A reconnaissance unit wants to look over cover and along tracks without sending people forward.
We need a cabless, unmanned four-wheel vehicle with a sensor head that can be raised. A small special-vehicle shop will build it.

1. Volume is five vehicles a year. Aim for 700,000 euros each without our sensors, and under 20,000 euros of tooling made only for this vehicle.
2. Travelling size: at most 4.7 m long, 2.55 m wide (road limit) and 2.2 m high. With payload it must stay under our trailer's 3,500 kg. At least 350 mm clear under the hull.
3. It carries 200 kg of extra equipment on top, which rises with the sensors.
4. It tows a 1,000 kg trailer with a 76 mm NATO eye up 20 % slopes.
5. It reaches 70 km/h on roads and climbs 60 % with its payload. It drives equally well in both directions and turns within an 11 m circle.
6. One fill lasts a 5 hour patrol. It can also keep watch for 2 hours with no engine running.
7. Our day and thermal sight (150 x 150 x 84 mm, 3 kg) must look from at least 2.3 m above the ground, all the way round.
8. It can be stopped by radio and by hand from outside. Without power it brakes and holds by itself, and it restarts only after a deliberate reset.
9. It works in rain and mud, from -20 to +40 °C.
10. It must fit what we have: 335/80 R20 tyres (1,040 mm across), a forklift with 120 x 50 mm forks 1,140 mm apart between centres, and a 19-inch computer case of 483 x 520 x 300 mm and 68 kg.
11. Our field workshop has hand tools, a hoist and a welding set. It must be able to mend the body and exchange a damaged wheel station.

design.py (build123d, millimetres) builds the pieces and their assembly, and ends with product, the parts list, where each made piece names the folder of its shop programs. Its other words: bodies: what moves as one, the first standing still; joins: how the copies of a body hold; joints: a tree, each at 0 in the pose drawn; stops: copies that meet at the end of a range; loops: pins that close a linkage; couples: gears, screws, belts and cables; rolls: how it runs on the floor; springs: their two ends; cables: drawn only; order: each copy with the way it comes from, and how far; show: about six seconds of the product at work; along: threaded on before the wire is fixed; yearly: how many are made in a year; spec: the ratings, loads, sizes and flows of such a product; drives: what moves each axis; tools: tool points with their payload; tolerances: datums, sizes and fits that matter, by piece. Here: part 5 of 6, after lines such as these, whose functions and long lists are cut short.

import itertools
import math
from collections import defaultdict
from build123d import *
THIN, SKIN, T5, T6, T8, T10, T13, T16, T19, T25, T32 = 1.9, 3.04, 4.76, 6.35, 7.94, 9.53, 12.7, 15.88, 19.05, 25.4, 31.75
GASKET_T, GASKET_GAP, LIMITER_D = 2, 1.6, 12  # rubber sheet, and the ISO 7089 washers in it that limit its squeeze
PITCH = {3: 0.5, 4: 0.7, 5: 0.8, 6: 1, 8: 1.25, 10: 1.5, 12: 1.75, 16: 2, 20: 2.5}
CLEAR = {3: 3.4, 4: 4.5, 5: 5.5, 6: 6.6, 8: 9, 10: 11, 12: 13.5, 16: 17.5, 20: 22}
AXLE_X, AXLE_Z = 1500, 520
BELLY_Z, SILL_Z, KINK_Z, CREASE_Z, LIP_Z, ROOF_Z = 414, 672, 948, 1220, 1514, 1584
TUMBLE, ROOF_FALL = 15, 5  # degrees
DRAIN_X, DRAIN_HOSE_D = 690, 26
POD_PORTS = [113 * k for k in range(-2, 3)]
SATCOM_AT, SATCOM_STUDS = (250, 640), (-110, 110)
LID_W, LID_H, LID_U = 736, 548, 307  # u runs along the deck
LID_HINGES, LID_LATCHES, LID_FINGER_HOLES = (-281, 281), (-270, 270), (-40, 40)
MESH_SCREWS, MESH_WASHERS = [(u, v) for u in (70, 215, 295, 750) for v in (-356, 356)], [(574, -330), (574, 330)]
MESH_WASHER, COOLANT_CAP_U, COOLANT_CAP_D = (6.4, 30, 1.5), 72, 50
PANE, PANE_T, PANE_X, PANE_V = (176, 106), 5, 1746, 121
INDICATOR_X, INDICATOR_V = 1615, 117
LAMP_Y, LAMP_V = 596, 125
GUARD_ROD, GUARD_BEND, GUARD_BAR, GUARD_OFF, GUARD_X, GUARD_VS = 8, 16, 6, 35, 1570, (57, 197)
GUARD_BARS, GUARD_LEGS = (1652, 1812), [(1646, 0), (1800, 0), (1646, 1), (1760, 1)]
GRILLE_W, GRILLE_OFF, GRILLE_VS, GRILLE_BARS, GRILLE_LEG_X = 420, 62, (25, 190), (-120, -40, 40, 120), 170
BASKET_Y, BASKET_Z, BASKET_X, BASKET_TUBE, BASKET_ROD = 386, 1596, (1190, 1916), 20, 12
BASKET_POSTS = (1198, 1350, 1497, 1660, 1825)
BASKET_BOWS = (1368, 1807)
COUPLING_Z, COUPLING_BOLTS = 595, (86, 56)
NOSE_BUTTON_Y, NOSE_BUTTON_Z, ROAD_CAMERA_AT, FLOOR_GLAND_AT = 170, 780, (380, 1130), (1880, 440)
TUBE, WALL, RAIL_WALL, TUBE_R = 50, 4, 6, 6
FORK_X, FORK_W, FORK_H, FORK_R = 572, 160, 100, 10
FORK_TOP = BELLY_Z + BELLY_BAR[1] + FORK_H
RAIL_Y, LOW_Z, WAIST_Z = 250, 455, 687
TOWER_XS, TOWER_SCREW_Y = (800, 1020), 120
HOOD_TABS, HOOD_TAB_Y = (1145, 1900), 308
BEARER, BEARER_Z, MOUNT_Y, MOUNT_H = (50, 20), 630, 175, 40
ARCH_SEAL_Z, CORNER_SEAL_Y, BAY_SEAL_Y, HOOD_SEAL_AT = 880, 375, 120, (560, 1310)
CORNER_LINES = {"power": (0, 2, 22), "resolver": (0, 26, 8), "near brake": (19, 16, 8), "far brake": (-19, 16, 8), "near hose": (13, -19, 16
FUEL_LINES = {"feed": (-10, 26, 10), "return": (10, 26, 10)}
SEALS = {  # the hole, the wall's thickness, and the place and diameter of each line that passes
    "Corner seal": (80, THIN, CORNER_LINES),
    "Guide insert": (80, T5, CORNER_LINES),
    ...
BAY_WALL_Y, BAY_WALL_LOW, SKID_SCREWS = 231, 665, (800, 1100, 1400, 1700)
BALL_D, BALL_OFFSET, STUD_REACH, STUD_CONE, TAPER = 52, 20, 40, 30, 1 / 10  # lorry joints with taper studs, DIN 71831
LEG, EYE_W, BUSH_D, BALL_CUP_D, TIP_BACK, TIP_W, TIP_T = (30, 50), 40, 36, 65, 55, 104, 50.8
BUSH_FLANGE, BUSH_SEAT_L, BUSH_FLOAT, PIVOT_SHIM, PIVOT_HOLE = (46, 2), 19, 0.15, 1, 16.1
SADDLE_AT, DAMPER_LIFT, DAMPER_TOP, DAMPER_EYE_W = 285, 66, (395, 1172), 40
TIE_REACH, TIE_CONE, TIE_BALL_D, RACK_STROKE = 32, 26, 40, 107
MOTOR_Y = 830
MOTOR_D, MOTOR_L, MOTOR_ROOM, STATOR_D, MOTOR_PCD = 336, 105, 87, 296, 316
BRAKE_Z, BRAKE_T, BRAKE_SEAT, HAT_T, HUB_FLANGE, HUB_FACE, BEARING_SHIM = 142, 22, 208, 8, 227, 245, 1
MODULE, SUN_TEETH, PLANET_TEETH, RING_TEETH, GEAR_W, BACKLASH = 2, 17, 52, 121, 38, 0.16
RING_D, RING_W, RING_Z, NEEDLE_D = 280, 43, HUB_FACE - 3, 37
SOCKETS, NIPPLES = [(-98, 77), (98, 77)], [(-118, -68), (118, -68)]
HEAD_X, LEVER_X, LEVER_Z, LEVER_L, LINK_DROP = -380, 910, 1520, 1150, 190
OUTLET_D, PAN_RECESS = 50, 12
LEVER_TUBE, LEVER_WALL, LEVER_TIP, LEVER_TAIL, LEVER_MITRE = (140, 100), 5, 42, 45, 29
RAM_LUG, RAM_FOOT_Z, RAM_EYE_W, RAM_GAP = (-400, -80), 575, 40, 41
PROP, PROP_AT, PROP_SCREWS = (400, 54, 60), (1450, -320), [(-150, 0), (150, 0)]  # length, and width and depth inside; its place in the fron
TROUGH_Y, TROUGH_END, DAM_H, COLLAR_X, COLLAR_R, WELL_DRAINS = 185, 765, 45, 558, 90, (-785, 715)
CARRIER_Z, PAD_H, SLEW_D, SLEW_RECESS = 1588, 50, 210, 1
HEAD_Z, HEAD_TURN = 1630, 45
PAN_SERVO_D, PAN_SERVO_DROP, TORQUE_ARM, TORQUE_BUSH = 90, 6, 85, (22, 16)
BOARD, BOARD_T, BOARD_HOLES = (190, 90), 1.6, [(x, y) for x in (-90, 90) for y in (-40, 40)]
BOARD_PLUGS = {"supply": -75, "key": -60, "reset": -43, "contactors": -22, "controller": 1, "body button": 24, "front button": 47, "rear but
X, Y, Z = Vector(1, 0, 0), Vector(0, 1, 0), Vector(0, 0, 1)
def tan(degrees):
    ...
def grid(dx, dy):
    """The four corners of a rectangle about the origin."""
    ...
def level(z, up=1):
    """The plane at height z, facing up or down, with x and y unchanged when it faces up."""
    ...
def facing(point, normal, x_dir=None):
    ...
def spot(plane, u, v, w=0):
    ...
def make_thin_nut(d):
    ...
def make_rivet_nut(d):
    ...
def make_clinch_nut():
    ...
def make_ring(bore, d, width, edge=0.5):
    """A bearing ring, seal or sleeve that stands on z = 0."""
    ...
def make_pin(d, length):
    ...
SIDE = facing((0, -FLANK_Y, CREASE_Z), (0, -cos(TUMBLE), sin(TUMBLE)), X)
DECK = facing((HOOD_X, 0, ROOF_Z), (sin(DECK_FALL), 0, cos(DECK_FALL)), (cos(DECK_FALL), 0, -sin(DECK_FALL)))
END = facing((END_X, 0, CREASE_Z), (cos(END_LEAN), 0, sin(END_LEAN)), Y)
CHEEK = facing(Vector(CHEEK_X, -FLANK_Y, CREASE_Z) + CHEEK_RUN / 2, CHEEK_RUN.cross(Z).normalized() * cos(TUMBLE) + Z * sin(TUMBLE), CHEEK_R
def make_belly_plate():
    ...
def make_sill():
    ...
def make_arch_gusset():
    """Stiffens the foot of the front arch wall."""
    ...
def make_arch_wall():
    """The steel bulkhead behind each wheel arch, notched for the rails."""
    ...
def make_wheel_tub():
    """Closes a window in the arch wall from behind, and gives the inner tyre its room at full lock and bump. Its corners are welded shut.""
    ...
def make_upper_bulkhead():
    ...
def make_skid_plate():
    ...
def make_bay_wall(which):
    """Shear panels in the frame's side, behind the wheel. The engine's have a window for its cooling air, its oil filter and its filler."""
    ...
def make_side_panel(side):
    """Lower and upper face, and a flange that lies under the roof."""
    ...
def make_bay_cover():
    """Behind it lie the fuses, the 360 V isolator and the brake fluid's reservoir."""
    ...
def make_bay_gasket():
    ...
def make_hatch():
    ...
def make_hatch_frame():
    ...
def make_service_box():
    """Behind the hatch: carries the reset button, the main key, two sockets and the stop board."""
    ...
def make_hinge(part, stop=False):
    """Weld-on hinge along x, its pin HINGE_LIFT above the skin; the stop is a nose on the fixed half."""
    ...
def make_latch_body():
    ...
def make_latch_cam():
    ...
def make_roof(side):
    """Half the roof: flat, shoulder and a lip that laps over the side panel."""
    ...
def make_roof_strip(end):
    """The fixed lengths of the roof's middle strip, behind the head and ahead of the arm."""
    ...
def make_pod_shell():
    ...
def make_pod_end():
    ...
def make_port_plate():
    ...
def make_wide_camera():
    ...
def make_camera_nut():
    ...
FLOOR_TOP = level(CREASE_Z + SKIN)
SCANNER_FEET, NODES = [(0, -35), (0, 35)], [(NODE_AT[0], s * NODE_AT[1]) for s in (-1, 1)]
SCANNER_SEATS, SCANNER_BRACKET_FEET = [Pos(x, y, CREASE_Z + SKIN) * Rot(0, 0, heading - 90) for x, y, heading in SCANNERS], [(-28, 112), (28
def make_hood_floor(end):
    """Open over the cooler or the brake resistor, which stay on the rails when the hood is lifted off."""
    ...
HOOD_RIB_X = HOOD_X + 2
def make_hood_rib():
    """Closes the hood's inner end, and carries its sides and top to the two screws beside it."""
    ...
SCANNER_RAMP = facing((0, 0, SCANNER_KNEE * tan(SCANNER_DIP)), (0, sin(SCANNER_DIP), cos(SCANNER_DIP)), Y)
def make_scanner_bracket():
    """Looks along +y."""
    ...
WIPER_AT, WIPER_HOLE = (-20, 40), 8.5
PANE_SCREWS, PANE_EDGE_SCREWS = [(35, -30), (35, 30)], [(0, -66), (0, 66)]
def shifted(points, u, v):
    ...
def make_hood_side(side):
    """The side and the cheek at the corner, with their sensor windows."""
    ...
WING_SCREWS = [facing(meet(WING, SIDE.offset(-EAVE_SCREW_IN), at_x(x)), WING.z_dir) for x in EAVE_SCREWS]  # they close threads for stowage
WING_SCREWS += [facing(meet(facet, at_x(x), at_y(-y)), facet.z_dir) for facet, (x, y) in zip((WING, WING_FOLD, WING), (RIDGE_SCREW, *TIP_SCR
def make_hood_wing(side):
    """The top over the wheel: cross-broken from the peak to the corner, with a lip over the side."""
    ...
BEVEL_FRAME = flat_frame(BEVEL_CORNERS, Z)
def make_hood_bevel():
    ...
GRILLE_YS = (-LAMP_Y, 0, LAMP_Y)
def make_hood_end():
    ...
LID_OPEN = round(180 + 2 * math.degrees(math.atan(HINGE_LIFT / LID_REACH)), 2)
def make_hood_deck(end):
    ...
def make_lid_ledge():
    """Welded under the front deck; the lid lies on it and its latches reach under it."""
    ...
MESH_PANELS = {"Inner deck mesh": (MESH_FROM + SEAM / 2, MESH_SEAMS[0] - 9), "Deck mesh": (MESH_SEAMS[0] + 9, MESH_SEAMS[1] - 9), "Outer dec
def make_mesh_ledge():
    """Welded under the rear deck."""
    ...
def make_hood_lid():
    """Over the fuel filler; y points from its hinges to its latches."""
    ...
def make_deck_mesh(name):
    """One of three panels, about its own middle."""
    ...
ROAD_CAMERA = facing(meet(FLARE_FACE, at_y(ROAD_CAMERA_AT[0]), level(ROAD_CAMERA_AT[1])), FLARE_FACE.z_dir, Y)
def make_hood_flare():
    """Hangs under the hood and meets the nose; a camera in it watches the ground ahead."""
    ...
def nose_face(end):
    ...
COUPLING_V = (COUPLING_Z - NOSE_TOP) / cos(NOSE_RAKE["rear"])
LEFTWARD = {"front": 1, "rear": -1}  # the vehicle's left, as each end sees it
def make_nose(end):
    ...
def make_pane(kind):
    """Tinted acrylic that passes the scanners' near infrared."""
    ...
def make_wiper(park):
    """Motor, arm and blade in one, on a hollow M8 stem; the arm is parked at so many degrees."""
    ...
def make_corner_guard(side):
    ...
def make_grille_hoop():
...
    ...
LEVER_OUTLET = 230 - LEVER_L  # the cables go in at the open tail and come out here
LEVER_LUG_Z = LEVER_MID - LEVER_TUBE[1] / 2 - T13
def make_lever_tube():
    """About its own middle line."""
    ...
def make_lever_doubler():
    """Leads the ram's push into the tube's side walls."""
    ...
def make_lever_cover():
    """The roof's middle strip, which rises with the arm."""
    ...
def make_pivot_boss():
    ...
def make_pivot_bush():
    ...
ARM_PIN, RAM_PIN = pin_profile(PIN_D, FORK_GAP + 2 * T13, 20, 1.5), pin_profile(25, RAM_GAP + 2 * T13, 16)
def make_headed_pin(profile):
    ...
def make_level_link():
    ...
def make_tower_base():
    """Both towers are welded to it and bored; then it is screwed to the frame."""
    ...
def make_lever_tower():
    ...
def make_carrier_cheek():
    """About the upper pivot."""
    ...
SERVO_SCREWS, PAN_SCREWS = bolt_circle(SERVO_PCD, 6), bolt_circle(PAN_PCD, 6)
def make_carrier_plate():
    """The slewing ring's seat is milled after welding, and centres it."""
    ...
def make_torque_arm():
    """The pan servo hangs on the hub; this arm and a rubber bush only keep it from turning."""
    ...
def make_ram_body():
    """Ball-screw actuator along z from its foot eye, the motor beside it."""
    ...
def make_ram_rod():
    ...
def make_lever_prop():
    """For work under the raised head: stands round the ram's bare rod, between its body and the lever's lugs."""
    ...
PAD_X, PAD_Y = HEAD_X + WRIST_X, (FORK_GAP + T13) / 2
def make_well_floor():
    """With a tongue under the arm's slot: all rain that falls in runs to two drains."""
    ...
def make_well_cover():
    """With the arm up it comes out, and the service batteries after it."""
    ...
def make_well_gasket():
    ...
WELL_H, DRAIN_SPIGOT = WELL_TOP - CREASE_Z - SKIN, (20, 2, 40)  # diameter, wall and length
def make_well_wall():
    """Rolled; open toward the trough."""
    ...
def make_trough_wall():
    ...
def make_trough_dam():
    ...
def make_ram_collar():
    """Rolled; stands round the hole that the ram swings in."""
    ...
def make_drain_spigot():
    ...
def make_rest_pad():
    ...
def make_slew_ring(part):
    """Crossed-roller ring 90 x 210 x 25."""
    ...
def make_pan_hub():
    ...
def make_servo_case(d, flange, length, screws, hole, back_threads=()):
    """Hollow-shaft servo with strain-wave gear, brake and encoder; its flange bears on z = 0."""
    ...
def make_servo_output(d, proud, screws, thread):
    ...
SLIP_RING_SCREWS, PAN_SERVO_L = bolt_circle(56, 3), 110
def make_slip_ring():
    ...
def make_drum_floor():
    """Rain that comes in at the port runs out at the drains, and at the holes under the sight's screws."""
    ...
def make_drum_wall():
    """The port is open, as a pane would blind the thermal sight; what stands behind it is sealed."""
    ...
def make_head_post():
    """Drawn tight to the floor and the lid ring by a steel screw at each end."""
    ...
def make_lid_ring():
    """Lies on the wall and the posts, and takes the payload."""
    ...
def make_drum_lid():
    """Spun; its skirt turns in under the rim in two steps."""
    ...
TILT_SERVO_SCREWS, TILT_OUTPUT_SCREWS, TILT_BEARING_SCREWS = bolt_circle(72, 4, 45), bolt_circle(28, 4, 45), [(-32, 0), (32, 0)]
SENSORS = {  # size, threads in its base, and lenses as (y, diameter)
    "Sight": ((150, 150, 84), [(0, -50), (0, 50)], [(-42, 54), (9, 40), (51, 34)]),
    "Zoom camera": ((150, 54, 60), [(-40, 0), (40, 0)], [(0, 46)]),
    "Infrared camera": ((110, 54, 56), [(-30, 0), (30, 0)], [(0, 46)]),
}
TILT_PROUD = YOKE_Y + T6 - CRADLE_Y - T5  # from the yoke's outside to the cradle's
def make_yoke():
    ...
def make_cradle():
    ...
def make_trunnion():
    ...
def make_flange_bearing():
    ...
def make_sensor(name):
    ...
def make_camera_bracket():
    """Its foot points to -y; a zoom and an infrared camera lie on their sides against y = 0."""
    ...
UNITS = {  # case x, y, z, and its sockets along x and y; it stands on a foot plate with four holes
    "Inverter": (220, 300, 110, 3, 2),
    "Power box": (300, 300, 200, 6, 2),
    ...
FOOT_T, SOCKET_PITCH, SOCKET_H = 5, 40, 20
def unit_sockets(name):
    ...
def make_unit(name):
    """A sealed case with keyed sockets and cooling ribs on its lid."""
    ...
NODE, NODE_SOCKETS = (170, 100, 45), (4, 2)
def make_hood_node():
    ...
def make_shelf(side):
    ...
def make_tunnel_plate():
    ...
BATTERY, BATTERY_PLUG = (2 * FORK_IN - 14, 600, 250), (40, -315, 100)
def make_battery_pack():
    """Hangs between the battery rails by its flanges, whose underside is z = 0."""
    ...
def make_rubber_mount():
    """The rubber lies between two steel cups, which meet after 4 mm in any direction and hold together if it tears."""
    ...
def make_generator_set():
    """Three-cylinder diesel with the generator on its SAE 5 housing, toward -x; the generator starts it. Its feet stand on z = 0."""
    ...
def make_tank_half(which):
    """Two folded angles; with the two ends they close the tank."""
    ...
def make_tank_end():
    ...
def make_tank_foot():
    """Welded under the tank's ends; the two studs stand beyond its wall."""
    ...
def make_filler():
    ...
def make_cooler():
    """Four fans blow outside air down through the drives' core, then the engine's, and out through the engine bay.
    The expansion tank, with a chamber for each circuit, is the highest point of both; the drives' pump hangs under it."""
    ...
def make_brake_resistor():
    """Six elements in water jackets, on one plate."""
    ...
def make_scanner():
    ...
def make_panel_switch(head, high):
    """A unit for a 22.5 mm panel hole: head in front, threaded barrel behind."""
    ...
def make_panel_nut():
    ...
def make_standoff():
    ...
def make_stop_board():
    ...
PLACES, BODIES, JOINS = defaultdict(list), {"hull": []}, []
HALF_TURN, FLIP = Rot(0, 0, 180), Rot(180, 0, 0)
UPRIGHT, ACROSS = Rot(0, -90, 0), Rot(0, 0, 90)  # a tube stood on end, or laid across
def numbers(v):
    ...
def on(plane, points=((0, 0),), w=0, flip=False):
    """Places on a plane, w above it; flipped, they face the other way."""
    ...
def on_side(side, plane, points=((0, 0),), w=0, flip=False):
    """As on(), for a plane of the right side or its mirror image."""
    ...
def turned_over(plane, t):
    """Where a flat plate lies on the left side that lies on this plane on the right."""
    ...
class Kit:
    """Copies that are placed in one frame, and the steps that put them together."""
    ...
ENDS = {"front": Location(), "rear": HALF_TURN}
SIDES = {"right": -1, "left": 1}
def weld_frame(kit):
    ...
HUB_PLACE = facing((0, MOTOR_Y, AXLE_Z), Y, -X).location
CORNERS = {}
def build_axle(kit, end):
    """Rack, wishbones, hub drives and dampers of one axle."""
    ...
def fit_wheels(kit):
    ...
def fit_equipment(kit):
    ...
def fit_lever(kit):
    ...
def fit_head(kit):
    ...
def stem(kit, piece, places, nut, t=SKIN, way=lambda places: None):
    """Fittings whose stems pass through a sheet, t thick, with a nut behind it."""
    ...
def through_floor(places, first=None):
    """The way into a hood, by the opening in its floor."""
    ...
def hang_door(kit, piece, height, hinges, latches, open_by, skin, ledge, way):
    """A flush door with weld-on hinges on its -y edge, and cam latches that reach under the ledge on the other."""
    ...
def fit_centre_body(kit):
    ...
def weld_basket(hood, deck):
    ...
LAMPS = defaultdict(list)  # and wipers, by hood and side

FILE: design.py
def fit_hood(kit, end):
    hood = kit.aside(ENDS[end])
    floor = hood.put("Hood floor" if end == "front" else "Rear hood floor", Pos(0, 0, CREASE_Z))
    hood.put("Clinch nut M6", on(FLOOR_TOP, [(x, s * HOOD_TAB_Y) for x in HOOD_TABS for s in (-1, 1)]), travel=20, press=[floor])
    hood.put("Hood flare", way=-Z, weld=[floor])
    face = hood.put("Hood end", END.location, X, weld=[floor])
    bevels, shell = [], []
    for side, s in SIDES.items():
        wall = hood.put(side.capitalize() + " hood side", way=Y * s + X * 0.5, weld=[floor, face])
        wing = hood.put(side.capitalize() + " hood wing", way=Z, weld=[wall, face])
        bevels.append(hood.put("Hood bevel", BEVEL_FRAME.location if side == "right" else turned_over(BEVEL_FRAME, SKIN), Z, weld=[wing, face]))
        shell += [wall, wing]
        for seat in WING_SCREWS:
            hood.put("Clinch nut M6", on_side(side, seat, flip=True), travel=15, press=[wing])
            hood.put("Button screw M6x8", on_side(side, seat, w=SKIN), travel=15)
    top = hood.aside(DECK.location)
    deck = top.put(end.capitalize() + " deck")
    ledge = top.put("Lid ledge" if end == "front" else "Mesh ledge", Pos(0, 0, -SKIN), -Z, 30, weld=[deck])
    if end == "rear":
        top.put("Clinch nut M6", on(level(-SKIN), MESH_SCREWS + MESH_WASHERS, 0, True), travel=20, press=[ledge])
    hood.fit(f"{end} deck", top, Z, 100)
    JOINS.extend([deck, other, "weld"] for other in (*bevels, face))
    hood.put("Hood rib", facing((HOOD_RIB_X, 0, 0), X, Y).location, -X, 50, weld=[floor, deck, *shell])
    if end == "rear":
        weld_basket(hood, deck)
    else:
        lid = hood.aside(on(DECK, [(LID_U, 0)])[0] * ACROSS)
        lid.steps = hood.steps
        hang_door(lid, "Lid", LID_H, LID_HINGES, LID_LATCHES, LID_OPEN, deck, ledge, lambda x: [X * -x, Y * -100, Z * -800])
    for side, s in SIDES.items():
        wall = f"{side.capitalize()} hood side-{len(PLACES[side.capitalize() + ' hood side'])}"
        seat = on(SIDE, [(PANE_X, PANE_V)], SKIN)[0]
        hood.put("Side pane", seat if side == "right" else turned_over(Plane(seat), PANE_T), Y * s + Z * tan(TUMBLE), 30, glue=[wall])
        hood.put("Tapping screw 4.2x13", on_side(side, SIDE, shifted(PANE_SCREWS, PANE_X, PANE_V), SKIN + PANE_T), travel=30)
        hood.put("Tapping screw 4.2x9.5", on_side(side, SIDE, shifted(PANE_EDGE_SCREWS, PANE_X, PANE_V), SKIN), travel=30)
        hood.put("Corner pane", on_side(side, CHEEK, [(0, PANE_V)], SKIN), travel=30, glue=[wall])
        for plane, at in ((SIDE, shifted([WIPER_AT], PANE_X, PANE_V)), (CHEEK, [(0, PANE_V + WIPER_AT[1])])):
            LAMPS[end, side] += stem(hood, side.capitalize() + " wiper", on_side(side, plane, at, SKIN + PANE_T), "Lock nut M8", SKIN + PANE_T, through_floor)
        LAMPS[end, side] += stem(hood, "Indicator", on_side(side, SIDE, [(INDICATOR_X, INDICATOR_V)], SKIN), "Lock nut M8", way=through_floor)
        guard, out = hood.aside(), Y * s + Z * tan(TUMBLE)
        rod = guard.put(side.capitalize() + " corner guard")
        legs = on_side(side, SIDE, [(x, GUARD_VS[k]) for x, k in GUARD_LEGS], SKIN)
        guard.put("Guard leg", legs, -out, 30, weld=[rod])
        guard.put("Guard bar", [p * Rot(-90, 0, 0) for p in on_side(side, SIDE, [(x, GUARD_VS[1] + 8 - GUARD_BAR_L) for x in GUARD_BARS], SKIN + GUARD_OFF + (GUARD_ROD + GUARD_BAR) / 2)], out, 30, weld=[rod])
        hood.fit(f"{end} {side} guard", guard, out, 60)
        seats = [p * Pos(0, 0, -SKIN) * FLIP for p in legs]
        hood.put("Lock nut M6", seats, through_floor(seats))
    hood.put("End pane", on(END, [(0, PANE_V)], SKIN), travel=30, glue=[face])
    for side, s in SIDES.items():
        LAMPS[end, side] += stem(hood, "Head lamp", on(END, [(s * LAMP_Y, LAMP_V)], SKIN), "Thin nut M12", way=through_floor)
    for k, y in enumerate(GRILLE_YS):
        grille = hood.aside(on(END, [(y, 0)], SKIN)[0])
        hoop = grille.put("Grille hoop", Pos(0, 0, GRILLE_OFF))
        legs = [(s * GRILLE_LEG_X, v) for s in (-1, 1) for v in GRILLE_VS]
        grille.put("Grille leg", on(Plane.XY, legs), -Z, 30, weld=[hoop])
        grille.put("Guard bar", [Pos(u, (sum(GRILLE_VS) - GUARD_BAR_L) / 2, GRILLE_OFF + (GUARD_ROD + GUARD_BAR) / 2) * Rot(-90, 0, 0) for u in GRILLE_BARS], Z, 30, weld=[hoop])
        hood.fit(f"{end} grille {k + 1}", grille, END.z_dir, 80)
        seats = on(END, shifted(legs, y, 0), 0, True)
        hood.put("Lock nut M6", seats, through_floor(seats))
    hood.put("Gland", on(level(CREASE_Z), [FLOOR_GLAND_AT], 0, True), travel=30)
    seats = on(FLOOR_TOP, [FLOOR_GLAND_AT])
    hood.put("Gland nut", seats, through_floor(seats))
    for k, seat in enumerate(SCANNER_SEATS, 1):
        unit = hood.aside(seat)
        unit.put("Scanner bracket")
        unit.put("Scanner", SCANNER_RAMP.offset(T6).location, Z)
        unit.put("Cap screw M6x16", on(SCANNER_RAMP, SCANNER_FEET, 0, True), travel=30)
        hood.fit(f"{end} scanner {k}", unit, through_floor([seat], Z * 25))
        hood.put("Cap screw M6x12", [seat * p for p in on(level(-SKIN), SCANNER_BRACKET_FEET, 0, True)], travel=30)
    for x, y in NODES:
        hood.put("Hood node", Pos(x, y, CREASE_Z + SKIN), through_floor([Pos(x, y)]))
        hood.put("Cap screw M6x12", on(level(CREASE_Z), shifted(SCANNER_FEET, x, y), 0, True), travel=30)
    hood.put("Wide camera", ROAD_CAMERA.offset(SKIN).location, travel=60)
    hood.put("Camera nut", ROAD_CAMERA.location * FLIP, travel=60)
    if end == "front":  # the lever's prop, in reach under the lid
        threads, prop = shifted(PROP_SCREWS, *PROP_AT), Pos(*PROP_AT, CREASE_Z + SKIN)
        hood.put("Clinch nut M6", on(level(CREASE_Z), threads, 0, True), travel=20, press=[floor])
        hood.put("Lever prop", prop, through_floor([prop]))
        seats = on(level(CREASE_Z + SKIN + T5), threads)
        hood.put("Cap screw M6x12", seats, through_floor(seats, Z * 100))
    if end == "rear":
        for name, span in MESH_PANELS.items():
            tipped = {"turn": {"at": hood.point(*spot(DECK, span[0], 0)), "axis": hood.way(-Y), "angle": 75}} if name == "Outer deck mesh" else {}  # past the rail's corners
            hood.step([hood.place(name, on(DECK, [(sum(span) / 2, 0)])[0])], Z, 250, **tipped)
        hood.put("Mesh washer", on(DECK, MESH_WASHERS, THIN), travel=20)
        hood.put("Button screw M6x12", on(DECK, MESH_SCREWS, THIN) + on(DECK, MESH_WASHERS, THIN + MESH_WASHER[2]), travel=20)
    kit.fit(f"{end} hood", hood, Z, 800)
    hood.steps = kit.steps
    for x, s in itertools.product(HOOD_TABS, (-1, 1)):
        hood.put("Cap screw M6x20", Pos(x, s * HOOD_TAB_Y, CREASE_Z - T10) * FLIP, [Z * -40, X * (200 if x < AXLE_X else -260), Y * (900 * s)])
    hood.put("Skid plate", Pos(0, 0, LOW_Z - TUBE / 2 - T5), -Z, 50)
    hood.put("Cap screw M8x20", on(level(LOW_Z - TUBE / 2 - T5), [(x, s * RAIL_Y) for x in SKID_SCREWS for s in (-1, 1)], 0, True), travel=30)
    if end == "rear":
        seat = on(nose_face(end), [(0, COUPLING_V)], SKIN)[0]
        hood.put("Coupling", seat, travel=50)
        hood.put("Cap screw M12x35", [seat * p for p in on(level(16), grid(*COUPLING_BOLTS))], travel=220)


def lay_out():
    kit = Kit()
    weld_frame(kit)
    for end in ENDS:
        build_axle(kit, end)
    fit_equipment(kit)
    fit_lever(kit)
    fit_centre_body(kit)
    fit_head(kit)
    for end in ENDS:
        fit_hood(kit, end)
    fit_wheels(kit)
    return kit.steps


ORDER = lay_out()


# ---------------------------------------------------------------- Cables and hoses
# A lead has all its cores in one sheath, but for the single ones of the 28 V source.
# A tail is a list of (body, point) that starts on a terminal and leads away from it.

ORANGE, BLUE = "#e8640f rubber", "#27508f rubber"
TRUNK, POWER, FEED, BRANCH = (28, ORANGE), (22, ORANGE), (18, ORANGE), (12, ORANGE)
SUPPLY, SIGNAL, LEAD = (12, "black rubber"), (8, "black rubber"), (5, "black rubber")
COOLANT, RESISTOR_HOSE, RADIATOR_HOSE, DRAIN_HOSE = (16, BLUE), (24, BLUE), (32, "black rubber"), (DRAIN_HOSE_D, "black rubber")
BRAKE_HOSE, FUEL, FAN_SUPPLY = (8, "black rubber"), (10, "black rubber"), (18, "black rubber")
WINDING, RESOLVER, LAMP_LEAD = (10, ORANGE), (3, "black rubber"), (7, "black rubber")
CABLE_BEND = 3.2  # diameters
BODY_OF = {copy: body for body, members in BODIES.items() for copy in members}
CABLES, PLUGGED = [], defaultdict(int)


def tail(copy, *points):
    """Points given in a copy's own coordinates."""
    piece, number = copy.rsplit("-", 1)
    return held(PLACES[piece][int(number) - 1], BODY_OF[copy], *points)


def held(frame, body, *points):
    return [(body, (frame * Pos(*p)).position) for p in points]


def clipped(*points):
    return held(Location(), "hull", *points)


def plug(copy):
    """The next free socket on a unit's lid."""
    piece = copy.rsplit("-", 1)[0]
    PLUGGED[copy] += 1
    return tail(copy, (*unit_sockets(piece)[PLUGGED[copy] - 1], (NODE if piece == "Hood node" else UNITS[piece])[2] + SOCKET_H))


def stem_tail(copy, length, at=(0, 0), lead=30):
    return tail(copy, (*at, -length), (*at, -length - lead))


def cable(kind, route):
    """A cable through the corners of a route, which it rounds."""
    d, finish = kind
    ways = [(b - a).normalized() for (_, a), (_, b) in itertools.pairwise(route)]
    through = [(*route[0], ways[0])]
    for k, (body, p) in enumerate(route[1:-1], 1):
        before, after = ways[k - 1], ways[k]
        room = [(p - route[j][1]).length * (0.98 if j in (0, len(route) - 1) else 0.49) for j in (k - 1, k + 1)]
        cut = min(CABLE_BEND * d * tan(before.get_angle(after) / 2), *room)
        through += [(body, p - before * cut, before), (body, p + after * cut, after)] if cut > 1 else [(body, p, after)]
    through.append((*route[-1], ways[-1]))
    CABLES.append({"d": d, "finish": finish, "through": [[body, [round(c, 1) for c in p], numbers(way)] for body, p, way in through]})


def lay(kind, a, b, z, first=None, via=()):
    """Joins two tails by a level run at height z: straight, or along the axis first and then across, or by way of (x, y) corners."""
    (body, p), q, short = a[-1], b[-1][1], 2.1 * CABLE_BEND * kind[0]
    if first is not None and min(abs(p.X - q.X), abs(p.Y - q.Y)) > short:
        via = [(q.X, p.Y) if first == X else (p.X, q.Y)]
    risers = [[(end[-1][1].X, end[-1][1].Y)] if len(end) == 1 or abs(end[-1][1].Z - z) > short else [] for end in (a, b)]
    cable(kind, [*a, *((body, Vector(x, y, z)) for x, y in (*risers[0], *via, *risers[1])), *b[::-1]])


def through_seal(copy, line, outside=130, inside=150, hand=1):
    """Toward the centre body, through that line's own bore."""
    u, v, d = SEALS[copy.rsplit("-", 1)[0]][2][line]
    return tail(copy, (hand * u, v, outside), (hand * u, v, -inside))


def from_bay(end, what, line, outside=130, inside=150):
    return through_seal(f"{end.capitalize()} {what} seal-1", line, outside, inside)


def in_bay(end, *points):
    """Points given as for the front."""
    return held(ENDS[end], "hull", *points)


def wire_corner(name, corner, hand):
    """Six lines leave the upright between the wishbones, and turn in a free bend to the guide, which holds them: the bend is their slack for lock and travel."""
    end, side = name.split()
    ahead, out = LEFTWARD[end], SIDES[side]
    inverter, number = f"Inverter-{1 + (end == 'front') + 2 * (side == 'left')}", 1 + (hand < 0) + 2 * (end == "rear")
    socket_y, nipple_y, (socket_x, socket_z), (nipple_x, nipple_z), (port_x, port_z) = MOTOR_Y - T19 - 44, MOTOR_Y - T19 - 28, SOCKETS[1], NIPPLES[1], BRAKE_PORTS[1]
    plugged = [(socket_x, socket_y, socket_z), (socket_x, 660, socket_z)]
    hose = [(nipple_x, nipple_y, nipple_z), (nipple_x, 715, nipple_z), (40, 620, 0)]
    brake = [(port_x, MOTOR_Y + MOTOR_L + T13, port_z), (port_x, 785, port_z), (125, 745, 150), (140, 660, 125)]

    def line(which, points, near, bend):
        rise = CORNER_LINES[which][1]
        start = held(corner.frame, f"{name} upright", *((near * hand * x, y, AXLE_Z + z) for x, y, z in points))
        return start + through_seal(f"Guide insert-{number}", which, bend, 85 - rise / 2, -hand) + through_seal(f"Corner seal-{number}", which, 110 + rise / 3, 150, -hand)

    inside = lambda s, *points: held(corner.frame * HUB_PLACE, f"{name} upright", *((*tuple(Vector(s * socket_x, socket_z).normalized() * r)[:2], w) for r, w in points))
    cable(WINDING, inside(-hand, (128, 12 - T19), (128, 4)))
    cable(RESOLVER, inside(hand, (26, RESOLVER_Z + 18), (26, 9), (118, 9), (118, 12 - T19)))
    lay(POWER, line("power", plugged, 1, 180), plug(inverter), 935)
    lay(SIGNAL, line("resolver", plugged, -1, 375), plug(inverter), 958)
    lay(COOLANT, line("near hose", hose, 1, 255), plug(inverter), 912)
    lay(COOLANT, line("far hose", hose, -1, 320), plug("Coolant header-1"), 1073 + 17 * (side == "left"), via=[(ahead * (700 - 20 * out), -690 - 20 * out)])
    lay(COOLANT, plug(inverter), plug("Coolant header-1"), 1055, via={"front left": [(330, 300), (-300, 300), (-300, -620)], "front right": [(330, -310), (-330, -310), (-330, -620)]}.get(name, ()))
    for k, (which, near, bend) in enumerate((("near brake", 1, 120), ("far brake", -1, 410))):
        lane = 170 + 10 * k + 10 * out
        via = [(665 * ahead, lane), (-330 - 10 * k, lane), (-330 - 10 * k, 690)] if end == "front" else [(-665 - 10 * k, 690)]
        lay(BRAKE_HOSE, line(which, brake, near, bend), plug("Brake unit-1"), 976 + 9 * k + 18 * (side == "right"), via=via)
    reach = 440 * ahead
    lay(FEED, plug(inverter), plug("Power box-1"), 1018 if end == "front" else 1032, via=[(reach, -280), (reach / 8, -280)] if side == "right" else ())
    lay(SIGNAL, plug(inverter), plug("Drive controller-1"), 1095 + 9 * (end == "rear") + 18 * (side == "left"), via=[(360, 400 * out)] if name != "front right" else ())


RESISTOR_END = (-140, FOOT_T + 40)  # x and z of its terminals and ports


def wire_power():
    x, y, z = BATTERY_PLUG
    for pack in ("Battery pack-1", "Battery pack-2"):
        lay(TRUNK, tail(pack, BATTERY_PLUG, (x, y - 95, z)), plug("Power box-1"), 1060)
    generator = tail("Generator set-1", (-300, 182, 95), (300, 182, 95))
    lay(TRUNK, generator + from_bay("rear", "cable", "generator", 100), plug("Generator converter-1"), 1120, Y)
    lay(TRUNK, plug("Generator converter-1"), plug("Power box-1"), 1085)
    x, z = RESISTOR_END
    lay(FEED, tail("Brake resistor-1", (x, BAY_SEAL_Y, z), (-415, BAY_SEAL_Y, z)) + from_bay("front", "cable", "resistor"), plug("Generator converter-1"), 1110, via=[(740, 880), (-60, 880)])
    lay(SIGNAL, plug("Generator converter-1"), plug("Fuse box-1"), 940)
    lay(BRANCH, plug("DC converter-1"), plug("Power box-1"), 985)
    for z in (890, 904):
        lay(SUPPLY, plug("DC converter-1"), plug("Fuse box-1"), z)
    lay(LEAD, plug("Power box-1"), plug("Fuse box-1"), 1000)
    near, far = ([plug(battery) for pole in "-+"] for battery in ("Service battery-2", "Service battery-1"))
    lay(SUPPLY, near[0], far[1], 740)
    for k, pole in enumerate((near[1], far[0])):
        lay(SUPPLY, pole, plug("Fuse box-1"), 946 + 14 * k, via=[(pole[0][1].X, 220), (240, 220), (240, 700)])
    for unit, z in (("Drive controller-1", 1125), ("Computer rack-1", 1138)):
        lay(SUPPLY, plug(unit), plug("Fuse box-1"), z, via=[(330, 250), (330, 660)])
    lay(SUPPLY, plug("Brake unit-1"), plug("Fuse box-1"), 1020, via=[(-400, 960), (350, 960)])
    for k, end in enumerate(ENDS):
        rack = tail(f"Rack housing-{k + 1}", (92, -135, -RACK_MOTOR_DROP), (92, -215, -RACK_MOTOR_DROP), (35, -215, 52), (-245, -215, 52))
        lay(SUPPLY, rack + from_bay(end, "cable", "rack", 70), plug("Fuse box-1"), 1040, Y)
    lay(SUPPLY, tail("Ram body-1", (-104, 0, 358), (-104, 0, 430)) + clipped((420, 130, 1070)), plug("Fuse box-1"), 1070)
    engine = tail("Generator set-1", (335, 100, 290), (420, 100, 290))
    lay(SIGNAL, engine + from_bay("rear", "cable", "engine", 90), plug("Drive controller-1"), 1120, via=[(-700, -170), (380, -170)])
    lay(FAN_SUPPLY, in_bay("rear", (1215, -140, CREASE_Z), (1215, -140, 1150)) + from_bay("rear", "cable", "cooler", 110, 190), plug("Fuse box-1"), 1145, via=[(-650, 330), (300, 330)])
    lay(SIGNAL, plug("Power box-1"), plug("Drive controller-1"), 1100, Y)
    lay(SIGNAL, plug("Computer rack-1"), plug("Drive controller-1"), 1075, Y)
    lay(SIGNAL, plug("Navigator-1"), plug("Computer rack-1"), 1085)


def lay_hoses():
    header = lambda: plug("Coolant header-1")
    for k, (which, start) in enumerate((("flow", (1172, 15, CREASE_Z + 30)), ("back", (1215, 139, CREASE_Z)))):  # from the pump, and to the core
        lay(RADIATOR_HOSE, in_bay("rear", start, (*start[:2], 1165)) + from_bay("rear", "hose", which, 150, 110 + 40 * k), header(), 1150 - 34 * k, Y)
    x, z = RESISTOR_END
    for which, (u, v, d) in list(SEALS["Front hose seal"][2].items())[:2]:
        ports = tail("Brake resistor-1", (x, u - BAY_SEAL_Y, z), (-415, u - BAY_SEAL_Y, z))
        lay(RESISTOR_HOSE, ports + from_bay("front", "hose", which, 150), header(), 1150 - 26 * (u > 0), via=[(740, u - 315), (u - 400, u - 315)])
    lay(COOLANT, header(), plug("DC converter-1"), 1000, via=[(-275, -700), (-275, 700)])
    lay(COOLANT, plug("DC converter-1"), plug("Generator converter-1"), 960)
    lay(COOLANT, plug("Generator converter-1"), header(), 1036, via=[(-255, 700), (-255, -300), (-380, -300)])
    for z in (1100, 1118):
        lay(COOLANT, header(), plug("Computer rack-1"), z)
    for x in (110, 200):
        cable(RADIATOR_HOSE, tail("Generator set-1", (x, 118, 350), (x, 118, CREASE_Z + 35 - BEARER_Z - MOUNT_H)))
    for z, (which, other) in zip((18, 34), itertools.permutations(FUEL_LINES)):  # the rear seal is turned round
        tank = tail("Filler-1", (-30, 0, z), (-150 - 2 * z, 0, z)) + from_bay("front", "hose", which, 70)
        cable(FUEL, tank + (tail("Generator set-1", (335, -120, 80 + 2 * z), (450, -120, 80 + 2 * z)) + from_bay("rear", "hose", other, 70))[::-1])
    for k, x in enumerate(WELL_DRAINS):
        low = math.copysign(DRAIN_X, x)
        cable(DRAIN_HOSE, tail(f"Drain spigot-{k + 1}", (0, 0, DRAIN_SPIGOT[2]), (0, 0, 170)) + clipped((low, 0, 700), (low, 0, BELLY_Z - T5 - 5)))


def wire_head():
    """Up the lever from its open tail, then through the slip ring and the pan servo's hollow shaft."""
    tube = Pos(LEVER_X, 0, LEVER_Z)
    for y, source, start in ((-12, "Computer rack-1", tail("Slip ring-1", (22, 0, -30), (80, -12, -30))), (12, "Fuse box-1", tail("Pan servo case-1", (22, 32, -PAN_SERVO_L), (22, 32, -165)))):
        arm = held(tube, "lever", (LEVER_OUTLET - 110, y, -135), (LEVER_OUTLET, y, -100), (LEVER_OUTLET, y, 44), (LEVER_TAIL + 45, y, 44))
        route = start + arm + clipped((LEVER_X + 105, y, 1400), (LEVER_X + 55, y, 1260))
        lay((10, "black rubber"), route, plug(source), 1150, Y)
    head = PLACES["Drum floor"][0]
    lay(LAMP_LEAD, held(head, "head", (0, 0, CARRIER_Z - 98 - HEAD_Z)), plug("Video encoder-1"), HEAD_Z + 135)
    lay(LEAD, tail("Tilt servo case-1", (-30, 0, -45), (-90, 0, -45)), plug("Video encoder-1"), HEAD_Z + 150)
    for name, ((length, width, height), screws, lenses) in SENSORS.items():
        for k in range(len(PLACES[name])):
            back = tail(f"{name}-{k + 1}", (-length / 2, 0, height / 2), (-length / 2 - 45, 0, height / 2))
            slack = held(head, "head", (90, 40, 40), (50, 70, 120), (20, 60, 185)) if name == "Sight" else []
            lay(LEAD, back + slack, plug("Video encoder-1"), HEAD_Z + 185)


def wire_roof():
    for k in range(2 * len(POD_PORTS)):
        lay(LEAD, stem_tail(f"Wide camera-{k + 1}", 48, lead=22), plug("Computer rack-1"), 1095 + 6 * k, X)
    for k, antenna in enumerate(f"{piece}-{n}" for piece in ("Rod antenna", "Short whip", "Long whip") for n in (1, 2)):
        lay(LEAD, stem_tail(antenna, 16), plug("Computer rack-1"), 1128 + 6 * k, Y)
    lay(SIGNAL, stem_tail("Satellite antenna-1", 16, (SATCOM_STUDS[0], 0)), plug("Computer rack-1"), 1162, Y)
    for k in range(4):
        loop = tail("Beacon base-2", (52, 0, 30), (70, 0, 30)) + tail("Gland-1", (-32, 0, 100), (6, 0, 100), (0, 0, 40), (0, 0, -50))
        lay(LEAD, loop if k == 1 else stem_tail(f"Beacon base-{k + 1}", 16), plug("Fuse box-1"), 1120 + 7 * k, Y)


def wire_hoods():
    for e, end in enumerate(ENDS):
        for k, (side, s) in enumerate(SIDES.items()):
            node, seal = f"Hood node-{2 * e + k + 1}", f"Hood seal-{2 * e + k + 1}"
            for kind, which, unit, top, z in ((SUPPLY, "supply", "Fuse box-1", 1345, 1152 - 14 * k), (LEAD, "data", "Computer rack-1", 1320, 1166)):
                (body, p), = start = plug(node)
                lay(kind, start + [(body, Vector(p.X, p.Y, top))] + through_seal(seal, which, 90, 60 + 4 * kind[0] + 14 * k), plug(unit), z, Y)
            for n, (copy, length) in enumerate(zip(LAMPS[end, side], (20, 20, 15, 14))):
                lay(LAMP_LEAD if n > 1 else LEAD, stem_tail(copy, length, lead=36 if n > 1 else 24), plug(node), 1420 - 8 * n)
            for n in (k, 2) if side == "right" else (k,):
                toward = -s if n < 2 else s
                lay(LEAD, tail(f"Scanner-{3 * e + n + 1}", (0, 52.5 * toward, 40), (0, 90 * toward, 40)), plug(node), 1345 + 3 * n, Y)
        road = stem_tail(f"Wide camera-{2 * len(POD_PORTS) + e + 1}", 48) + in_bay(end, (*FLOOR_GLAND_AT, ROAD_CAMERA_AT[1]))
        lay(LEAD, road, plug(node), 1335, Y)


def wire_stop():
    socket = lambda name, lead=45: tail("Stop board-1", *((BOARD_PLUGS[name], -BOARD[1] / 2 - out, 5.5) for out in (1, lead)))
    for copy, name in (("Reset button-1", "reset"), ("Key switch-1", "key")):
        cable(LEAD, stem_tail(copy, 45) + socket(name)[::-1])
    for k, end in enumerate(ENDS):
        y = LEFTWARD[end] * (RAIL_Y - TUBE / 2 - 11)
        run = stem_tail(f"Stop button-{k + 1}", 45) + in_bay(end, (1850, y, 810), (1100, y, 810)) + from_bay(end, "cable", "button", 50, 100)
        goal = stem_tail("Stop button-3", 45, (5, 0)) if end == "front" else socket("rear button", 100)  # the right flank's button lies in the front one's lead
        lay(LEAD, run, goal, 1088 + 6 * k, via=[(LEFTWARD[end] * 790, -990)])
    lay(LEAD, stem_tail("Stop button-3", 45, (-5, 0)), socket("front button", 100), 1088)
    lay(LEAD, stem_tail("Stop button-4", 45), socket("body button", 100), 1100)
    for k, (name, unit) in enumerate((("supply", "Fuse box-1"), ("contactors", "Power box-1"), ("controller", "Drive controller-1"))):
        lay(LEAD, socket(name, 100), plug(unit), 1108 + 7 * k, via=[(-300, -930 + 8 * k), (300, -930 + 8 * k)][: 1 if name == "contactors" else 2])
    for k, unit in enumerate(("Fuse box-1", "Computer rack-1")):
        lay(LEAD, stem_tail(f"Service socket-{k + 1}", 45), plug(unit), 1085 + 7 * k, Y)


for corner_name, (corner_kit, corner_hand) in CORNERS.items():
    wire_corner(corner_name, corner_kit, corner_hand)
for wire in (wire_power, lay_hoses, wire_head, wire_roof, wire_hoods, wire_stop):
    wire()


# ---------------------------------------------------------------- Materials, finishes and bought units

STEEL, MILD_STEEL, SHAFT_STEEL, GEAR_STEEL = "structural steel S355", "mild steel S235", "alloy steel 42CrMo4", "case-hardening steel 16MnCr5"
SHEET_ALU, ALU, HARD_ALU, IRON, EPDM = "aluminium 5052-H32", "aluminium 6061-T6", "aluminium 7075-T6", "ductile iron", "rubber EPDM"
GREEN, DUSTY, BLACK, MATT_BLACK, GREY = "#4a5846 paint", "#6c725e paint", "#1f2122 paint", "#0e0f10 paint", "#7d8284 paint"
ANODISED, OILED, RUBBER, TYRE, TINTED, BLUE_TINT = "black anodised aluminium", "blackened steel", "black rubber", "#3c3d42 rubber", "#30323a plastic", "#27344e plastic"
BUSH = "flanged pivot bush 16 x 36 x 24 with bonded liner and thrust collar"
BALL_JOINT = "press-in suspension ball joint 65 mm, ball 52, taper 1:10 of 30, M24 x 1.5"
MOTOR = "frameless water-cooled torque motor 296 x 81, 360 V 25 kW, 200 N m rated, 420 N m peak, with winding sensors"
RACK = "steering rack actuator with electric motor 24 V 1200 W, 10 kN, 214 stroke, with brake, two absolute sensors and tie rods, taper 1:10 of 26, M20 x 1.5"
DAMPER = "coil-over damper, 157 stroke, with bump and rebound stops"
WHEEL_BEARING, SHAFT_BEARING = "taper roller bearing 32020 X, 100 x 150 x 32", "ball bearing 6008 C3, 40 x 68 x 15"
WHEEL = "block-tread tyre 335/80 R20 on an 11 x 20 rim"
RAM = "ball-screw actuator 24 V 750 W, 20 kN, 360 stroke, with brake, absolute encoder and limit switches"
PAN_SERVO = "sealed hollow-shaft servo actuator size 17, 24 V 100 W, strain wave 100:1, with brake and absolute encoder"
TILT_SERVO = "sealed hollow-shaft servo actuator size 14, 24 V 40 W, strain wave 100:1, with brake and absolute encoder"
SLEWING_RING, FLANGE_BEARING = "sealed crossed-roller slewing bearing 90 x 210 x 25", "sealed flange ball bearing, bore 15"
HATCH_HINGE, LID_HINGE, LATCH = "aluminium weld-on hinge 75 with a stop", "aluminium weld-on hinge 75", "quarter-turn cam latch M12 with a detent"


def made(folder, material, finish):
    return {"folder": folder, "material": material, "finish": finish}


def bought(what, finish, grams, material=None, **more):
    return {"bought": what, "finish": finish, "grams": grams, **({"material": material} if material else {}), **more}


def seal_name(name):
    hole, wall, lines = SEALS[name]
    return f"split multi-hole cable seal for a {hole} mm hole in a {wall} mm wall, bores " + ", ".join(str(d) for u, v, d in lines.values())


def male(d, z0, z1, pitch=None):
    return {"male": True, "d": d, "pitch": pitch or PITCH[d], "from": [0, 0, z0], "to": [0, 0, z1]}


def female(d, points, z0, z1, pitch=None):
    return [{"male": False, "d": d, "pitch": pitch or PITCH[d], "from": [x, y, z0], "to": [x, y, z1]} for x, y in points]


def copies(name, part):
    return [place * part for place in PLACES[name]]


if __name__ == "__main__":
    assembly = Compound(children=[
        *copies("Lower rail", make_frame_tube("Lower rail")),  # Lower rail
        *copies("Centre rail", make_frame_tube("Centre rail")),  # Centre rail
        *copies("Axle post", make_frame_tube("Axle post")),  # Axle post
        *copies("Middle post", make_frame_tube("Middle post")),  # Middle post
        *copies("Cross tube", make_frame_tube("Cross tube")),  # Cross tube
        *copies("Roof post", make_frame_tube("Roof post")),  # Roof post
        *copies("Shelf bearer", make_frame_tube("Shelf bearer")),  # Shelf bearer
        *copies("Cantrail", make_frame_tube("Cantrail")),  # Cantrail
        *copies("Roof beam", make_frame_tube("Roof beam")),  # Roof beam
        *copies("Fork tube", make_fork_tube()),  # Fork tube
        *copies("Waist tube", make_waist_tube()),  # Waist tube
        *copies("Belly bar", make_belly_bar()),  # Belly bar
        *copies("Engine bearer", make_bearer(10, MOUNT_Y)),  # Engine bearer
        *copies("Pad bearer", make_bearer(8, PAD_Y)),  # Pad bearer
        *copies("Tower bearer", make_bearer(12, TOWER_SCREW_Y)),  # Tower bearer
        *copies("Upper rail", make_upper_rail()),  # Upper rail
        *copies("Battery rail", make_battery_rail()),  # Battery rail
        *copies("Tunnel plate", make_tunnel_plate()),  # Tunnel plate
        *copies("Ram lug", make_lug(RAM_FOOT_Z - FORK_TOP, 25, FORK_W - 2 * FORK_R, T13)),  # Ram lug
        *copies("Rail doubler", make_rail_doubler()),  # Rail doubler
        *copies("Rack plate", make_rack_plate()),  # Rack plate
        *copies("Pivot plate", make_pivot_plate()),  # Pivot plate
        *copies("Hose guide", make_hose_guide()),  # Hose guide
        *copies("Inner bay wall", make_bay_wall("inner")),  # Inner bay wall
        *copies("Outer bay wall", make_bay_wall("outer")),  # Outer bay wall
        *copies("Engine bay wall", make_bay_wall("engine")),  # Engine bay wall
        *copies("Front nose rib", make_nose_rib("front")),  # Front nose rib
        *copies("Rear nose rib", make_nose_rib("rear")),  # Rear nose rib

        *copies("Coupling plate", make_coupling_plate()),  # Coupling plate
        *copies("Tow rib", make_tow_rib()),  # Tow rib
        *copies("Front nose", make_nose("front")),  # Front nose
        *copies("Rear nose", make_nose("rear")),  # Rear nose
        *copies("Arch wall", make_arch_wall()),  # Arch wall
        *copies("Wheel tub", make_wheel_tub()),  # Wheel tub
        *copies("Arch gusset", make_arch_gusset()),  # Arch gusset
        *copies("Lever tower", make_lever_tower()),  # Lever tower
        *copies("Tower base", make_tower_base()),  # Tower base
        *copies("Sill", make_sill()),  # Sill
        *copies("Post cap", make_post_cap()),  # Post cap
        *copies("Damper tower", make_damper_tower()),  # Damper tower
        *copies("Hood tab", make_hood_tab()),  # Hood tab
        *copies("Upper bulkhead", make_upper_bulkhead()),  # Upper bulkhead
        *copies("Saddle", make_saddle()),  # Saddle
        *copies("Damper lug", make_lug(DAMPER_LIFT - LEG[1] / 2 - T10, 16, 80, T8)),  # Damper lug
        *copies("Upright plate", make_upright_plate()),  # Upright plate
        *copies("Upright ear", make_upright_ear("lower")),  # Upright ear
        *copies("Upper upright ear", make_upright_ear("upper")),  # Upper upright ear
        *copies("Upright web", make_upright_web()),  # Upright web
        *copies("Steering arm", make_steering_arm(1)),  # Steering arm
        *copies("Mirrored steering arm", make_steering_arm(-1)),  # Mirrored steering arm
        *copies("Carrier plate", make_carrier_plate()),  # Carrier plate
        *copies("Carrier cheek", make_carrier_cheek()),  # Carrier cheek
        *copies("Torque arm", make_torque_arm()),  # Torque arm
        *copies("Caliper bracket", make_caliper_bracket()),  # Caliper bracket
        *copies("Wishbone leg", make_wishbone_leg("lower")),  # Wishbone leg
        *copies("Mirrored wishbone leg", make_wishbone_leg("lower", -1)),  # Mirrored wishbone leg
        *copies("Upper wishbone leg", make_wishbone_leg("upper")),  # Upper wishbone leg
        *copies("Wishbone eye", make_wishbone_eye()),  # Wishbone eye
        *copies("Wishbone tip", make_wishbone_tip()),  # Wishbone tip
        *copies("Road spring", make_road_spring("Road spring")),  # Road spring
        *copies("Rear road spring", make_road_spring("Rear road spring")),  # Rear road spring
        *copies("Hub", make_hub()),  # Hub
        *copies("Spindle", make_spindle()),  # Spindle
        *copies("Cone spacer", make_cone_spacer()),  # Cone spacer
        *copies("Planet carrier", make_planet_carrier()),  # Planet carrier
        *copies("Planet", make_planet()),  # Planet
        *copies("Planet pin", make_planet_pin()),  # Planet pin
        *copies("Planet washer", make_planet_washer()),  # Planet washer
        *copies("Ring gear", make_ring_gear()),  # Ring gear
        *copies("Wheel disc", make_wheel_disc()),  # Wheel disc
        *copies("Hub cap", make_hub_cap()),  # Hub cap
        *copies("Sun shaft", make_sun_shaft()),  # Sun shaft
        *copies("Motor housing", make_motor_housing()),  # Motor housing
        *copies("Resolver cup", make_resolver_cup()),  # Resolver cup
        *copies("Pivot boss", make_pivot_boss()),  # Pivot boss
        *copies("Pivot bush", make_pivot_bush()),  # Pivot bush
        *copies("Arm pin", make_headed_pin(ARM_PIN)),  # Arm pin
        *copies("Ram pin", make_headed_pin(RAM_PIN)),  # Ram pin
        *copies("Lever tube", make_lever_tube()),  # Lever tube
        *copies("Pan hub", make_pan_hub()),  # Pan hub
        *copies("Head post", make_head_post()),  # Head post
        *copies("Trunnion", make_trunnion()),  # Trunnion
        *copies("Drum wall", make_drum_wall()),  # Drum wall
        *copies("Well wall", make_well_wall()),  # Well wall
        *copies("Trough wall", make_trough_wall()),  # Trough wall
        *copies("Trough dam", make_trough_dam()),  # Trough dam
        *copies("Ram collar", make_ram_collar()),  # Ram collar
        *copies("Drain spigot", make_drain_spigot()),  # Drain spigot
        *copies("Drum lid", make_drum_lid()),  # Drum lid
        *copies("Guard leg", make_guard_leg(GUARD_OFF)),  # Guard leg
        *copies("Grille leg", make_guard_leg(GRILLE_OFF)),  # Grille leg
        *copies("Guard bar", make_guard_bar()),  # Guard bar
        *copies("Grille hoop", make_grille_hoop()),  # Grille hoop
        *copies("Right corner guard", make_corner_guard("right")),  # Right corner guard
        *copies("Left corner guard", make_corner_guard("left")),  # Left corner guard
        *copies("Basket rail", make_basket_rail()),  # Basket rail
        *copies("Shallow basket bow", make_basket_bow(BASKET_BOWS[0])),  # Shallow basket bow
        *copies("Deep basket bow", make_basket_bow(BASKET_BOWS[1])),  # Deep basket bow
        *copies("Basket end post", make_basket_post(BASKET_X[1])),  # Basket end post
        *copies("Stop board", make_stop_board()),  # Stop board
        *copies("Basket post A", make_basket_post(BASKET_POSTS[0])),  # Basket post A
        *copies("Basket post B", make_basket_post(BASKET_POSTS[1])),  # Basket post B
        *copies("Basket post C", make_basket_post(BASKET_POSTS[2])),  # Basket post C
        *copies("Basket post D", make_basket_post(BASKET_POSTS[3])),  # Basket post D
        *copies("Basket post E", make_basket_post(BASKET_POSTS[4])),  # Basket post E
        *copies("Right side panel", make_side_panel("right")),  # Right side panel
        *copies("Right roof", make_roof("right")),  # Right roof
        *copies("Right hood side", make_hood_side("right")),  # Right hood side
        *copies("Right hood wing", make_hood_wing("right")),  # Right hood wing
        *copies("Right shelf", make_shelf("right")),  # Right shelf
        *copies("Left side panel", make_side_panel("left")),  # Left side panel
        *copies("Left roof", make_roof("left")),  # Left roof
        *copies("Left hood side", make_hood_side("left")),  # Left hood side
        *copies("Left hood wing", make_hood_wing("left")),  # Left hood wing
        *copies("Left shelf", make_shelf("left")),  # Left shelf
        *copies("Hatch", make_hatch()),  # Hatch
        *copies("Hatch frame", make_hatch_frame()),  # Hatch frame
        *copies("Service box", make_service_box()),  # Service box
        *copies("Pod shell", make_pod_shell()),  # Pod shell
        *copies("Pod end", make_pod_end()),  # Pod end
        *copies("Hood floor", make_hood_floor("front")),  # Hood floor
        *copies("Rear hood floor", make_hood_floor("rear")),  # Rear hood floor
        *copies("Hood rib", make_hood_rib()),  # Hood rib
        *copies("Hood flare", make_hood_flare()),  # Hood flare
        *copies("Hood end", make_hood_end()),  # Hood end
        *copies("Hood bevel", make_hood_bevel()),  # Hood bevel
        *copies("Front deck", make_hood_deck("front")),  # Front deck
        *copies("Rear deck", make_hood_deck("rear")),  # Rear deck
        *copies("Lid ledge", make_lid_ledge()),  # Lid ledge
        *copies("Mesh ledge", make_mesh_ledge()),  # Mesh ledge
        *copies("Lid", make_hood_lid()),  # Lid
        *copies("Basket mesh", make_basket_mesh()),  # Basket mesh
        *copies("Well floor", make_well_floor()),  # Well floor
        *copies("Drum floor", make_drum_floor()),  # Drum floor
        *copies("Tank floor", make_tank_half("floor")),  # Tank floor
        *copies("Tank end", make_tank_end()),  # Tank end
        *copies("Tank top", make_tank_half("top")),  # Tank top
        *copies("Tank foot", make_tank_foot()),  # Tank foot
        *copies("Level link", make_level_link()),  # Level link
        *copies("Lever doubler", make_lever_doubler()),  # Lever doubler
        *copies("Lever lug", make_lug(LEVER_LUG_Z - RAM_LUG[1], 25, 130, T13)),  # Lever lug
        *copies("Lever prop", make_lever_prop()),  # Lever prop
        *copies("Belly plate", make_belly_plate()),  # Belly plate
        *copies("Skid plate", make_skid_plate()),  # Skid plate
        *copies("Well cover", make_well_cover()),  # Well cover
        *copies("Well gasket", make_well_gasket()),  # Well gasket
        *copies("Bay cover", make_bay_cover()),  # Bay cover
        *copies("Bay gasket", make_bay_gasket()),  # Bay gasket
        *copies("Front roof strip", make_roof_strip("front")),  # Front roof strip
        *copies("Rear roof strip", make_roof_strip("rear")),  # Rear roof strip
        *copies("Lever cover", make_lever_cover()),  # Lever cover
        *copies("Port plate", make_port_plate()),  # Port plate
        *copies("Deck mesh", make_deck_mesh("Deck mesh")),  # Deck mesh
        *copies("Inner deck mesh", make_deck_mesh("Inner deck mesh")),  # Inner deck mesh
        *copies("Outer deck mesh", make_deck_mesh("Outer deck mesh")),  # Outer deck mesh
        *copies("Yoke", make_yoke()),  # Yoke
        *copies("Cradle", make_cradle()),  # Cradle
        *copies("Camera bracket", make_camera_bracket()),  # Camera bracket
        *copies("Scanner bracket", make_scanner_bracket()),  # Scanner bracket
        *copies("Lid ring", make_lid_ring()),  # Lid ring
        *copies("Side pane", make_pane("side")),  # Side pane
        *copies("Corner pane", make_pane("corner")),  # Corner pane
        *copies("End pane", make_pane("end")),  # End pane
        *copies("Outlet grommet", make_grommet(OUTLET_D, LEVER_WALL)),  # Outlet grommet
        *copies("Corner seal", make_seal("Corner seal")),  # Corner seal
        *copies("Guide insert", make_seal("Guide insert")),  # Guide insert
        *copies("Front cable seal", make_seal("Front cable seal")),  # Front cable seal
        *copies("Rear cable seal", make_seal("Rear cable seal")),  # Rear cable seal
        *copies("Front hose seal", make_seal("Front hose seal")),  # Front hose seal
        *copies("Rear hose seal", make_seal("Rear hose seal")),  # Rear hose seal
        *copies("Hood seal", make_seal("Hood seal")),  # Hood seal
        *copies("Bush outer", make_bush_outer()),  # Bush outer
        *copies("Bush inner", make_bush_inner()),  # Bush inner
        *copies("Pivot shim", make_ring(17, 24, PIVOT_SHIM, 0.1)),  # Pivot shim
        *copies("Ball joint cup", make_ball_cup()),  # Ball joint cup
        *copies("Ball joint stud", make_taper_stud(BALL_D, STUD_REACH, STUD_CONE, T32, 24)),  # Ball joint stud
        *copies("Rack housing", make_rack_housing()),  # Rack housing
        *copies("Rack bar", make_rack_bar()),  # Rack bar
        *copies("Tie rod", make_tie_rod()),  # Tie rod
        *copies("Tie rod stud", make_taper_stud(TIE_BALL_D, TIE_REACH, TIE_CONE, T25, 20)),  # Tie rod stud
        *copies("Damper tube", make_damper_tube()),  # Damper tube
        *copies("Damper rod", make_damper_rod()),  # Damper rod
        *copies("Spring seat", make_spring_seat()),  # Spring seat
        *copies("Wheel bearing cup", make_taper_cup()),  # Wheel bearing cup
        *copies("Wheel bearing cone", make_taper_cone()),  # Wheel bearing cone
        *copies("Bearing shim", make_ring(100.2, 120, BEARING_SHIM, 0.1)),  # Bearing shim
        *copies("Hub seal", make_ring(120, 150, 12)),  # Hub seal
        *copies("Shaft seal", make_ring(40, 62, 7)),  # Shaft seal
        *copies("Needle bearing", make_ring(30.03, NEEDLE_D, GEAR_W)),  # Needle bearing
        *copies("Shaft bearing inner", make_ring(40, 53.9, 15)),  # Shaft bearing inner
        *copies("Shaft bearing outer", make_ring(54, 68, 15)),  # Shaft bearing outer
        *copies("Cap O-ring", make_o_ring()),  # Cap O-ring
        *copies("Oil plug", make_oil_plug()),  # Oil plug
        *copies("Dowel 12x36", make_pin(12.01, 36)),  # Dowel 12x36
        *copies("Dowel 8x24", make_pin(8, 24)),  # Dowel 8x24
        *copies("Dowel 12x24", make_pin(12, 24)),  # Dowel 12x24
        *copies("Rivet nut M6", make_rivet_nut(6)),  # Rivet nut M6
        *copies("Rivet nut M8", make_rivet_nut(8)),  # Rivet nut M8
        *copies("Washer M6", make_ring(6.4, LIMITER_D, GASKET_GAP, 0.1)),  # Washer M6
        *copies("Washer M16", make_ring(17, 30, 3, 0.2)),  # Washer M16
        *copies("Washer M20", make_ring(21, 37, 3, 0.2)),  # Washer M20
        *copies("Mesh washer", make_ring(*MESH_WASHER, 0.2)),  # Mesh washer
        *copies("Brake disc", make_brake_disc()),  # Brake disc
        *copies("Brake caliper", make_caliper()),  # Brake caliper
        *copies("Hose clamp", make_hose_clamp()),  # Hose clamp
        *copies("Stator", make_stator()),  # Stator
        *copies("Rotor", make_rotor()),  # Rotor
        *copies("Rotor key", make_key()),  # Rotor key
        *copies("Shaft nut", make_shaft_nut()),  # Shaft nut
        *copies("Resolver rotor", make_ring(20, 36, 16)),  # Resolver rotor
        *copies("Resolver stator", make_ring(37, 60, 18)),  # Resolver stator
        *copies("Motor socket", make_socket(42, 44, 25)),  # Motor socket
        *copies("Coolant nipple", make_nipple()),  # Coolant nipple
        *copies("Rim", make_rim()),  # Rim
        *copies("Tyre", make_tyre()),  # Tyre
        *copies("Inverter", make_unit("Inverter")),  # Inverter
        *copies("Power box", make_unit("Power box")),  # Power box
        *copies("Generator converter", make_unit("Generator converter")),  # Generator converter
        *copies("DC converter", make_unit("DC converter")),  # DC converter
        *copies("Fuse box", make_unit("Fuse box")),  # Fuse box
        *copies("Coolant header", make_unit("Coolant header")),  # Coolant header
        *copies("Computer rack", make_unit("Computer rack")),  # Computer rack
        *copies("Drive controller", make_unit("Drive controller")),  # Drive controller
        *copies("Service battery", make_unit("Service battery")),  # Service battery
        *copies("Brake unit", make_unit("Brake unit")),  # Brake unit
        *copies("Navigator", make_unit("Navigator")),  # Navigator
        *copies("Video encoder", make_unit("Video encoder")),  # Video encoder
        *copies("Hood node", make_hood_node()),  # Hood node
        *copies("Battery pack", make_battery_pack()),  # Battery pack
        *copies("Rubber mount", make_rubber_mount()),  # Rubber mount
        *copies("Generator set", make_generator_set()),  # Generator set
        *copies("Filler", make_filler()),  # Filler
        *copies("Cooler", make_cooler()),  # Cooler
        *copies("Brake resistor", make_brake_resistor()),  # Brake resistor
        *copies("Scanner", make_scanner()),  # Scanner
        *copies("Rest pad", make_rest_pad()),  # Rest pad
        *copies("Ram body", make_ram_body()),  # Ram body
        *copies("Ram rod", make_ram_rod()),  # Ram rod
        *copies("Pan servo case", make_servo_case(PAN_SERVO_D, 112, PAN_SERVO_L, SERVO_SCREWS, CLEAR[5], SLIP_RING_SCREWS)),  # Pan servo case
        *copies("Pan servo output", make_servo_output(PAN_SERVO_D, PAN_SERVO_DROP, PAN_SCREWS, 5)),  # Pan servo output
        *copies("Tilt servo case", make_servo_case(60, 84, 66, TILT_SERVO_SCREWS, CLEAR[5])),  # Tilt servo case
        *copies("Tilt servo output", make_servo_output(60, TILT_PROUD, TILT_OUTPUT_SCREWS, 4)),  # Tilt servo output
        *copies("Slip ring", make_slip_ring()),  # Slip ring
        *copies("Torque bush", make_ring(8.1, TORQUE_BUSH[0] + 0.06, TORQUE_BUSH[1])),  # Torque bush
        *copies("Slewing ring outer", make_slew_ring("outer")),  # Slewing ring outer
        *copies("Slewing ring inner", make_slew_ring("inner")),  # Slewing ring inner
        *copies("Flange bearing housing", make_flange_bearing()),  # Flange bearing housing
        *copies("Flange bearing ring", make_ring(15, 22, 16)),  # Flange bearing ring
        *copies("Sight", make_sensor("Sight")),  # Sight
        *copies("Zoom camera", make_sensor("Zoom camera")),  # Zoom camera
        *copies("Infrared camera", make_sensor("Infrared camera")),  # Infrared camera
        *copies("Hatch hinge leaf", make_hinge("moving")),  # Hatch hinge leaf
        *copies("Hatch hinge pin", make_hinge("fixed", stop=True)),  # Hatch hinge pin
        *copies("Latch body", make_latch_body()),  # Latch body
        *copies("Latch cam", make_latch_cam()),  # Latch cam
        *copies("Standoff", make_standoff()),  # Standoff
        *copies("Clinch nut M6", make_clinch_nut()),  # Clinch nut M6
        *copies("Stop button", make_panel_switch(40, 30)),  # Stop button
        *copies("Reset button", make_panel_switch(26, 14)),  # Reset button
        *copies("Key switch", make_panel_switch(26, 22)),  # Key switch
        *copies("Service socket", make_panel_switch(28, 18)),  # Service socket
        *copies("Panel nut", make_panel_nut()),  # Panel nut
        *copies("Wide camera", make_wide_camera()),  # Wide camera
        *copies("Camera nut", make_camera_nut()),  # Camera nut
        *copies("Rod antenna", make_rod_antenna()),  # Rod antenna
        *copies("Short whip", make_whip(260, False)),  # Short whip
        *copies("Long whip", make_whip(328, True)),  # Long whip
        *copies("Beacon base", make_beacon_base()),  # Beacon base
        *copies("Amber beacon", make_beacon_dome()),  # Amber beacon
        *copies("Red beacon", make_beacon_dome()),  # Red beacon
        *copies("Green beacon", make_beacon_dome()),  # Green beacon
        *copies("Satellite antenna", make_satcom_antenna()),  # Satellite antenna
        *copies("Gland", make_gland()),  # Gland
        *copies("Gland nut", make_thin_nut(12)),  # Gland nut
        *copies("Right wiper", make_wiper(-42)),  # Right wiper
